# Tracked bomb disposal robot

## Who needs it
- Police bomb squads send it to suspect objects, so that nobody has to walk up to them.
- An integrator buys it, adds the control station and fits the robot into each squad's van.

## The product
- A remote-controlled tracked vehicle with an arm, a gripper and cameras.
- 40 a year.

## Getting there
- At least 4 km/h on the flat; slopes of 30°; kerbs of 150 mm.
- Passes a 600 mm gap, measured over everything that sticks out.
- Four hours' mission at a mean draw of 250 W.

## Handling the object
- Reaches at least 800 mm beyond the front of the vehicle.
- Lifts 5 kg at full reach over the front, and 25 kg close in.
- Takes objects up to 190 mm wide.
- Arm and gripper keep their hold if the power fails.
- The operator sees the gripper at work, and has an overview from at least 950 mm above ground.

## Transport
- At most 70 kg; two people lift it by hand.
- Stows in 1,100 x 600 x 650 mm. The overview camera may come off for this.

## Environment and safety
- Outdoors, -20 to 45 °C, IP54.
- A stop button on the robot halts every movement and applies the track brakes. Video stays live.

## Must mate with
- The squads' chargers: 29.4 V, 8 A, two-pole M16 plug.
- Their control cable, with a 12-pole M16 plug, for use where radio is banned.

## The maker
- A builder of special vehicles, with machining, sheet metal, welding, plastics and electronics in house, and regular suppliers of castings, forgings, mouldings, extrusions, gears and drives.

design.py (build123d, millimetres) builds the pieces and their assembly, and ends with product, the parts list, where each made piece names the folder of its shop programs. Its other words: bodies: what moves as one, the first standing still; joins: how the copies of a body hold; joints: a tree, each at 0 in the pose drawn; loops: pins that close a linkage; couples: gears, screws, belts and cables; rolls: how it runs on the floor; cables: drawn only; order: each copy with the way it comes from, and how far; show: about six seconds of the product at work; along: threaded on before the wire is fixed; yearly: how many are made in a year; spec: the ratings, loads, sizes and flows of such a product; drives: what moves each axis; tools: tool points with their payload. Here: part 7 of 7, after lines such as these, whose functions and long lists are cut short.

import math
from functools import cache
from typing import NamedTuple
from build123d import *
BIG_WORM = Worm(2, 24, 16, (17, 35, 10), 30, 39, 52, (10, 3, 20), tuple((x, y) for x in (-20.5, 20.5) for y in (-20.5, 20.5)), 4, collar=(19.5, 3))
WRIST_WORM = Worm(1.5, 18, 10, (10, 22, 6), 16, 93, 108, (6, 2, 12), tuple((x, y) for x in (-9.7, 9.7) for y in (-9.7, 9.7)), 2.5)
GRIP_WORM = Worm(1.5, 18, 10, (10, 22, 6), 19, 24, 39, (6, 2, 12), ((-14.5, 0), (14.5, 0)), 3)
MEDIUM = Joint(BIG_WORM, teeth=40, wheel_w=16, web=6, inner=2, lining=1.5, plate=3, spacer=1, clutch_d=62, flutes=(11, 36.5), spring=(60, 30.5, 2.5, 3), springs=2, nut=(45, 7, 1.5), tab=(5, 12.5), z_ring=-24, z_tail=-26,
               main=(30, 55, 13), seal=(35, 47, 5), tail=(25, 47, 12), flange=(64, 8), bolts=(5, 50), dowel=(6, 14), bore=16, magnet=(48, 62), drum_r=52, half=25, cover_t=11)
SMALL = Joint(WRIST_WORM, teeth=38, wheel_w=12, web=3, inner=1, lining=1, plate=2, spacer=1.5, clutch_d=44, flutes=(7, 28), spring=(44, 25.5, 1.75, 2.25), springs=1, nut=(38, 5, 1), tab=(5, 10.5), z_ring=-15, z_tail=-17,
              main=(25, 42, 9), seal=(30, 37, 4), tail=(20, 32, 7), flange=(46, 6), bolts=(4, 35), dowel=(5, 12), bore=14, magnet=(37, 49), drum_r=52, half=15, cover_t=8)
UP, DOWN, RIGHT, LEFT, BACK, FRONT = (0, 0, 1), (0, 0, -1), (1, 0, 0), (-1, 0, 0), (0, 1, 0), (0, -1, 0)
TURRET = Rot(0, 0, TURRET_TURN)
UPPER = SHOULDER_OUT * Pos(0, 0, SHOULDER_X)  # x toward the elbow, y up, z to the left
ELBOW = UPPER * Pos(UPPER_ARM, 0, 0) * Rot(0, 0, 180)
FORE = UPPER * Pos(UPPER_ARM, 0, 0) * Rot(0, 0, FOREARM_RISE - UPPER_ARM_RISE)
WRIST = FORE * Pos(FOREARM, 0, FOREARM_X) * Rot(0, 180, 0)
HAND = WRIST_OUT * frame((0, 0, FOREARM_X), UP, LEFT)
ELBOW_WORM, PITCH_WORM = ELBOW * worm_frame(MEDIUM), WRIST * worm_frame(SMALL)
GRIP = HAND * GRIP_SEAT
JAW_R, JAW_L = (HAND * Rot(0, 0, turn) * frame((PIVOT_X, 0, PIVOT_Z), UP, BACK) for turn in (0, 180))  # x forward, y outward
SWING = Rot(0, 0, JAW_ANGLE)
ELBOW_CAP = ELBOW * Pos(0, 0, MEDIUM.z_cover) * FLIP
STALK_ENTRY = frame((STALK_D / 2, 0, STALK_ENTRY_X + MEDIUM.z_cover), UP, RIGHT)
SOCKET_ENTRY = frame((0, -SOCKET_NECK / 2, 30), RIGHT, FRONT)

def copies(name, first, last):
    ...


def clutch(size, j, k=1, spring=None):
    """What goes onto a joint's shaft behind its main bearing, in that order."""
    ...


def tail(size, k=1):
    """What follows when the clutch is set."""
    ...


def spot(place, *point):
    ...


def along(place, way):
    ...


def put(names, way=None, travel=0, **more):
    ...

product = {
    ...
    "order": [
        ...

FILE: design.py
        {"group": "elbow drive", "steps": [
            put(["Elbow housing-1"]),
            put(["Worm bearing inner-5", "Worm bearing outer-5"], along(ELBOW_WORM, UP), 110),
            put(["Elbow bearing inner-1", "Elbow bearing outer-1"], along(ELBOW, DOWN), 60),
            put(["Elbow seal-1"], along(ELBOW, UP), 15),
            put(["Elbow shaft-1"], along(ELBOW, UP), 90),
            put([*copies("Elbow dowel", 1, 2)], along(ELBOW, UP), 20),
            *[put([c], along(ELBOW, DOWN), 60) for c in clutch("Elbow", MEDIUM)],
            {"group": "elbow worm", "steps": [
                put(["Worm-3"]),
                put(["Worm bearing inner-6", "Worm bearing outer-6"], along(ELBOW_WORM, UP), 25),
            ]},
            put(["@elbow worm"], along(ELBOW_WORM, UP), 110, lead=math.pi * BIG_WORM.module, at=spot(ELBOW_WORM)),
            put(["Elbow gearmotor-1", "Elbow gearmotor shaft-1"], along(ELBOW_WORM, UP), 35),
            put([*copies("Motor screw", 9, 12)], along(ELBOW_WORM, UP), 20),
            *[put([c], along(ELBOW, DOWN), 25) for c in tail("Elbow")],  # once the clutch is set
            {"group": "elbow cover", "steps": [
                put(["Elbow cover-1"]),
                put(["Elbow tail bearing inner-1", "Elbow tail bearing outer-1"], along(ELBOW, UP), 25),
                put(["Lead sleeve-3"], along(ELBOW, UP), 25),
                put(["Read head-3"], along(ELBOW, UP), 20),
                put([*copies("Read head screw", 5, 6)], along(ELBOW, UP), 20),
                put(["Elbow O-ring-1"], in_place="opened"),
            ]},
            put(["@elbow cover"], along(ELBOW, DOWN), 30),
            put([*copies("Cover screw", 11, 15)], along(ELBOW, DOWN), 25),
            put(["Elbow cap-1"], along(ELBOW, DOWN), 10),
            put(["Stalk sleeve-1"], along(ELBOW_CAP * STALK_ENTRY, UP), 10),
            put([*copies("Cap screw", 5, 8)], along(ELBOW, DOWN), 20),
            put(["Side camera drive-1"], along(ELBOW, DOWN), 25),
            put([*copies("Side camera screw", 1, 2)], along(ELBOW, DOWN), 30),
            put(["Side camera-1"], along(ELBOW, DOWN), 25),
        ]},
        put(["@elbow drive"], along(UPPER, RIGHT), 70),
        put([*copies("Upper arm screw", 1, 8)], along(UPPER, UP), 14),
        put([*copies("Upper arm screw", 9, 16)], along(UPPER, DOWN), 14),
        {"group": "forearm", "steps": [
            put(["Forearm tube-1"]),
            put(["Forearm hub-1"], along(FORE, LEFT), 70),
            {"group": "wrist drive", "steps": [
                put(["Wrist housing-1"]),
                put(["Worm shim-1"], along(PITCH_WORM, UP), 140),
                put(["Small worm bearing inner-1", "Small worm bearing outer-1"], along(PITCH_WORM, UP), 140),
                put(["Wrist bearing inner-1", "Wrist bearing outer-1"], along(WRIST, DOWN), 60),
                put(["Wrist seal-1"], along(WRIST, UP), 15),
                put(["Wrist shaft-1"], along(WRIST, UP), 90),
                put([*copies("Wrist dowel", 1, 2)], along(WRIST, UP), 20),
                *[put([c], along(WRIST, DOWN), 60) for c in clutch("Wrist", SMALL)],
                {"group": "wrist worm", "steps": [
                    put(["Wrist worm-1"]),
                    put(["Small worm bearing inner-2", "Small worm bearing outer-2"], along(PITCH_WORM, UP), 25),
                ]},
                put(["@wrist worm"], along(PITCH_WORM, UP), 110, lead=math.pi * WRIST_WORM.module, at=spot(PITCH_WORM)),
                put(["Wrist gearmotor-1", "Wrist gearmotor shaft-1"], along(PITCH_WORM, UP), 35),
                put([*copies("Wrist motor screw", 1, 4)], along(PITCH_WORM, UP), 20),
                *[put([c], along(WRIST, DOWN), 25) for c in tail("Wrist")],  # once the clutch is set
                {"group": "wrist cover", "steps": [
                    put(["Wrist cover-1"]),
                    put(["Wrist tail bearing inner-1", "Wrist tail bearing outer-1"], along(WRIST, UP), 25),
                    put(["Wrist sleeve-1", "Hand sleeve-2"], along(WRIST, DOWN), 10),
                    put(["Read head-4"], along(WRIST, UP), 20),
                    put([*copies("Read head screw", 7, 8)], along(WRIST, UP), 20),
                ]},
                put(["@wrist cover"], along(WRIST, DOWN), 30),
                put(["Hub cap-2"], along(WRIST, DOWN), 10),
                put([*copies("Wrist cap screw", 1, 4)], along(WRIST, DOWN), 30),
                {"group": "driver rail", "steps": [
                    put(["Driver rail-1"]),
                    put([*copies("Short standoff", 1, 6)], along(FORE, DOWN), 12),
                    put(["Clinch nut-1"], along(FORE, UP), 10),
                ]},
                put(["@driver rail"], along(FORE, DOWN), 40),
                put([*copies("Rail screw", 1, 2)], along(FORE, LEFT), 20),
                put([*copies("Hand driver", 1, 3)], along(FORE, UP), 35),
                put([*copies("Hand driver screw", 1, 6)], along(FORE, UP), 35),
            ]},
            put(["@wrist drive"], along(FORE, RIGHT), 360),
            put([*copies("Forearm screw", 1, 4), *copies("Wrist spigot screw", 1, 3)], along(FORE, UP), 12),
            put([*copies("Forearm screw", 5, 8), *copies("Wrist spigot screw", 4, 6), "Rail end screw-1"], along(FORE, DOWN), 12),
        ]},
        put(["@forearm"], along(FORE, UP), 30),
        put([*copies("Hub screw", 1, 6)], along(FORE, UP), 50),
        put(["Hub cap-3"], along(FORE, UP), 10),
        put([*copies("Cap screw", 9, 12)], along(FORE, UP), 20),
        put(["Wrist bracket-1"], along(WRIST, UP), 20),
        put([*copies("Cheek screw", 1, 6)], along(WRIST, UP), 22),
        put(["Read head-5"], along(HAND, UP), 10),
        put([*copies("Read head screw", 9, 10)], along(HAND, UP), 12),
        {"group": "roll unit", "steps": [
            put(["Gear case-1"]),
            put(["Roll front bearing inner-1", "Roll front bearing outer-1"], along(HAND, DOWN), 30),
            put(["Roll seal-1"], along(HAND, UP), 10),
            put(["Roll hub-1"], along(HAND, UP), 80),
            put(["Roll spacer-1"], along(HAND, DOWN), 60),
            put(["Roll key-1"], path=[along(HAND, (0, 2.5, 0)), along(HAND, (0, 0, -60))]),
            put(["Roll gear-1"], along(HAND, DOWN), 60),
            put(["Roll sleeve-1"], along(HAND, DOWN), 50),
            {"group": "roll motor", "steps": [
                put(["Roll housing-1"]),
                put([*copies("Case dowel", 1, 2)], along(HAND, UP), 12),
                put([*copies("Case dowel", 3, 4)], along(HAND, DOWN), 12),
                put(["Roll rear bearing inner-1", "Roll rear bearing outer-1"], along(HAND, UP), 40),
                put(["Roll gearmotor-1", "Roll gearmotor shaft-1"], along(HAND, DOWN), 65),
                put([*copies("Roll motor screw", 1, 4)], along(HAND, UP), 20),
                put(["Roll pinion-1"], along(HAND, UP), 15),
            ]},
            put(["@roll motor"], along(HAND, DOWN), 50),
            put(["Roll nut-1"], along(HAND, DOWN), 25),
            put(["Roll encoder ring-1"], along(HAND, DOWN), 20),
        ]},
        put(["@roll unit"], along(HAND, UP), 30),
        put([*copies("Roll screw", 1, 4)], along(HAND, UP), 80),
        {"group": "grip drive", "steps": [
            put(["Palm block-1"]),
            put(["Small worm bearing inner-3", "Small worm bearing outer-3"], along(GRIP, UP), 110),
            {"group": "grip worm", "steps": [
                put(["Grip worm-1"]),
                put(["Small worm bearing inner-4", "Small worm bearing outer-4"], along(GRIP, UP), 25),
            ]},
            put(["@grip worm"], along(GRIP, UP), 110, lead=math.pi * GRIP_WORM.module, at=spot(GRIP)),
            put(["Grip gearmotor-1", "Grip gearmotor shaft-1"], along(GRIP, UP), 35),
            put([*copies("Grip motor screw", 1, 2)], along(GRIP, UP), 20),
            put(["Hand sleeve-1"], along(GRIP, UP), 10),
            put(["Hand plug-1"], along(GRIP, UP), 10),
        ]},
        put(["Grip O-ring-1"], along(HAND, UP), 10),
        put(["@grip drive"], along(HAND, UP), 90),
        put([*copies("Palm screw", 1, 4)], along(HAND, UP), 45),

        {"group": "slip ring", "steps": [
            put(["Slip ring stator-1", "Slip ring rotor-1"]),
            put(["Rotor driver-1"], along(HAND, UP), 10),
        ]},
        put(["@slip ring"], along(HAND, DOWN), 45),  # its 40 mm tail is plugged first, and curls round the plug
        put([*copies("Slip ring spacer", 1, 2)], along(HAND, RIGHT), 60),
        put([*copies("Slip ring screw", 1, 2)], along(HAND, DOWN), 25),
        put(["Wrist shroud-1"], along(HAND, DOWN), 80),
        put([*copies("Shroud screw", 1, 2)], along(HAND, RIGHT), 40),
        {"group": "right sector", "steps": [
            put(["Sector-1"]),
            put([*copies("Sector O-ring", 1, 2)], in_place="opened"),
            put(["Sector cover-1"], along(JAW_R, UP), 15),
            put(["Sector cover-2"], along(JAW_R, DOWN), 15),
        ]},
        put(["@right sector"], along(JAW_R, BACK), 50),
        put([*copies("Sector cover screw", 1, 4)], along(JAW_R, BACK), 40),
        put(["Inner link-1"], along(JAW_R * SWING, RIGHT), 55),
        put([*copies("Pivot bush", 1, 2), *copies("Sector dowel", 1, 2)], along(JAW_R, UP), 30),
        {"group": "left sector", "steps": [
            put(["Sector-2"]),
            put([*copies("Sector O-ring", 3, 4)], in_place="opened"),
            put(["Sector cover-3"], along(JAW_L, UP), 15),
            put(["Sector cover-4"], along(JAW_L, DOWN), 15),
        ]},
        put(["@left sector"], along(JAW_L, BACK), 50),
        put([*copies("Sector cover screw", 5, 8)], along(JAW_L, BACK), 40),
        put(["Inner link-2"], along(JAW_L * SWING, RIGHT), 55),
        put([*copies("Pivot bush", 5, 6), *copies("Sector dowel", 3, 4)], along(JAW_L, UP), 30),
        put(["Bottom plate-1"], along(HAND, FRONT), 10),
        put([*copies("Plate screw", 1, 4)], along(HAND, FRONT), 15),
        {"group": "right outer link", "steps": [
            put(["Outer link-1"]),
            put([*copies("Pivot bush", 3, 4)], along(JAW_R, UP), 30),
        ]},
        put(["@right outer link"], along(HAND, BACK), 30),
        {"group": "right finger", "steps": [
            put(["Right finger-1"]),
            put(["Jaw pad-1"], along(JAW_R, FRONT), 10),
        ]},
        put(["@right finger"], along(HAND, UP), 30),
        put([*copies("Finger pivot", 1, 2)], along(HAND, BACK), 45),
        {"group": "left outer link", "steps": [
            put(["Outer link-2"]),
            put([*copies("Pivot bush", 7, 8)], along(JAW_L, UP), 30),
        ]},
        put(["@left outer link"], along(HAND, BACK), 30),
        {"group": "left finger", "steps": [
            put(["Left finger-1"]),
            put(["Jaw pad-2"], along(JAW_L, FRONT), 10),
        ]},
        put(["@left finger"], along(HAND, UP), 30),
        put([*copies("Finger pivot", 3, 4)], along(HAND, BACK), 45),
        {"group": "hand camera", "steps": [
            put(["Camera box-1"]),
            put(["Hand camera-1"], along(HAND, DOWN), 50),
            put(["Camera window-1"], along(HAND, UP), 10),
            put([*copies("Hand lamp", 1, 2)], along(HAND, UP), 15),
            put(["Camera lid-1"], along(HAND, DOWN), 10),
            put([*copies("Lid screw", 1, 2)], along(HAND, DOWN), 12),
            put(["Top plate-1"], along(HAND, FRONT), 10),
            put([*copies("Camera screw", 1, 2)], along(HAND, FRONT), 15),
        ]},
        put(["@hand camera"], along(HAND, BACK), 20),
        put([*copies("Plate screw", 5, 8)], along(HAND, BACK), 50),
        put([*copies("Palm pivot", 1, 4)], along(HAND, BACK), 45),
        put(["Mast foot-1"], UP, 20),
        put([*copies("Mast foot screw", 1, 2)], UP, 50),
        put(["Mast socket-1"], UP, 20),
        put(["Mast sleeve-1"], along(SOCKET_ENTRY, UP), 15),
        put(["Socket screw-1"], UP, 145),
        put(["Antenna-1"], LEFT, 15),
        {"group": "lower mast", "steps": [
            put(["Lower mast-1"]),
            put(["Mast collar-1"], UP, 30),
            {"group": "upper mast", "steps": [
                put(["Upper mast-1"]),
                put(["Mast slider-1"], DOWN, 80),
                put(["Mast O-ring-1"], in_place="opened"),
            ]},
            put(["@upper mast"], DOWN, 710),
        ]},
        put(["@lower mast"], UP, 90),
        put(["Clamp knob-1"], BACK, 15),
        put(["Clamp knob-2"], BACK, 15),
        put(["Head base-1", "Head yoke-1", "Head camera-1"], UP, 40),
        put(["Head set screw-1"], BACK, 12),
        {"group": "pod lid", "steps": [
            put(["Pod lid-1"]),
            put(["Pod lid gasket-1"], along(TURRET, RIGHT), 10),
        ]},
        put(["@pod lid"], along(TURRET, LEFT), 10),
        put([*copies("Pod lid screw", 1, 6)], along(TURRET, LEFT), 15),
        put(["Battery-1"], path=[[0, 0, 131], [0, 50, 0], [0, 0, 60]]),
        put(["Battery plug-1"], UP, 50),
        {"group": "hatch", "steps": [
            put(["Hatch-1"]),
            put(["Battery pad-1", "Hatch gasket-1"], DOWN, 10),
            put([*copies("Hatch spacer", 1, 8)], DOWN, 10),
        ]},
        put(["@hatch"], UP, 30),
        put([*copies("Hatch screw", 1, 8)], UP, 20),
    ],
    "show": [
        {"move": {"grip": -14, "mast tilt": -25}, "seconds": 0.7},
        {"move": {"shoulder": 50, "elbow": -10, "wrist pitch": -30, "camera tilt": -18, "mast tilt": 0}, "seconds": 1.2},
        {"move": {"roll": -250}, "seconds": 1.1},
        {"move": {"turret": 70, "mast pan": 70, "wrist roll": 180}, "seconds": 1.3},
        {"move": {"shoulder": 2, "elbow": 0, "wrist pitch": 0, "wrist roll": 360, "camera tilt": 0, "mast tilt": -25}, "seconds": 1.2},
        {"move": {"grip": 30}, "seconds": 0.7},
    ],
    "spec": {"grams": 60500, "volts": 25.2, "watts": 250, "run_hours": 4, "ip": 54, "use": "vehicle, outdoor", "celsius": [-20, 45],
             "loads": [*[{"on": handle, "newtons": 315, "way": UP} for handle in copies("Handle", 1, 2)], {"on": "Head base-1", "newtons": 100, "way": LEFT}]},
}
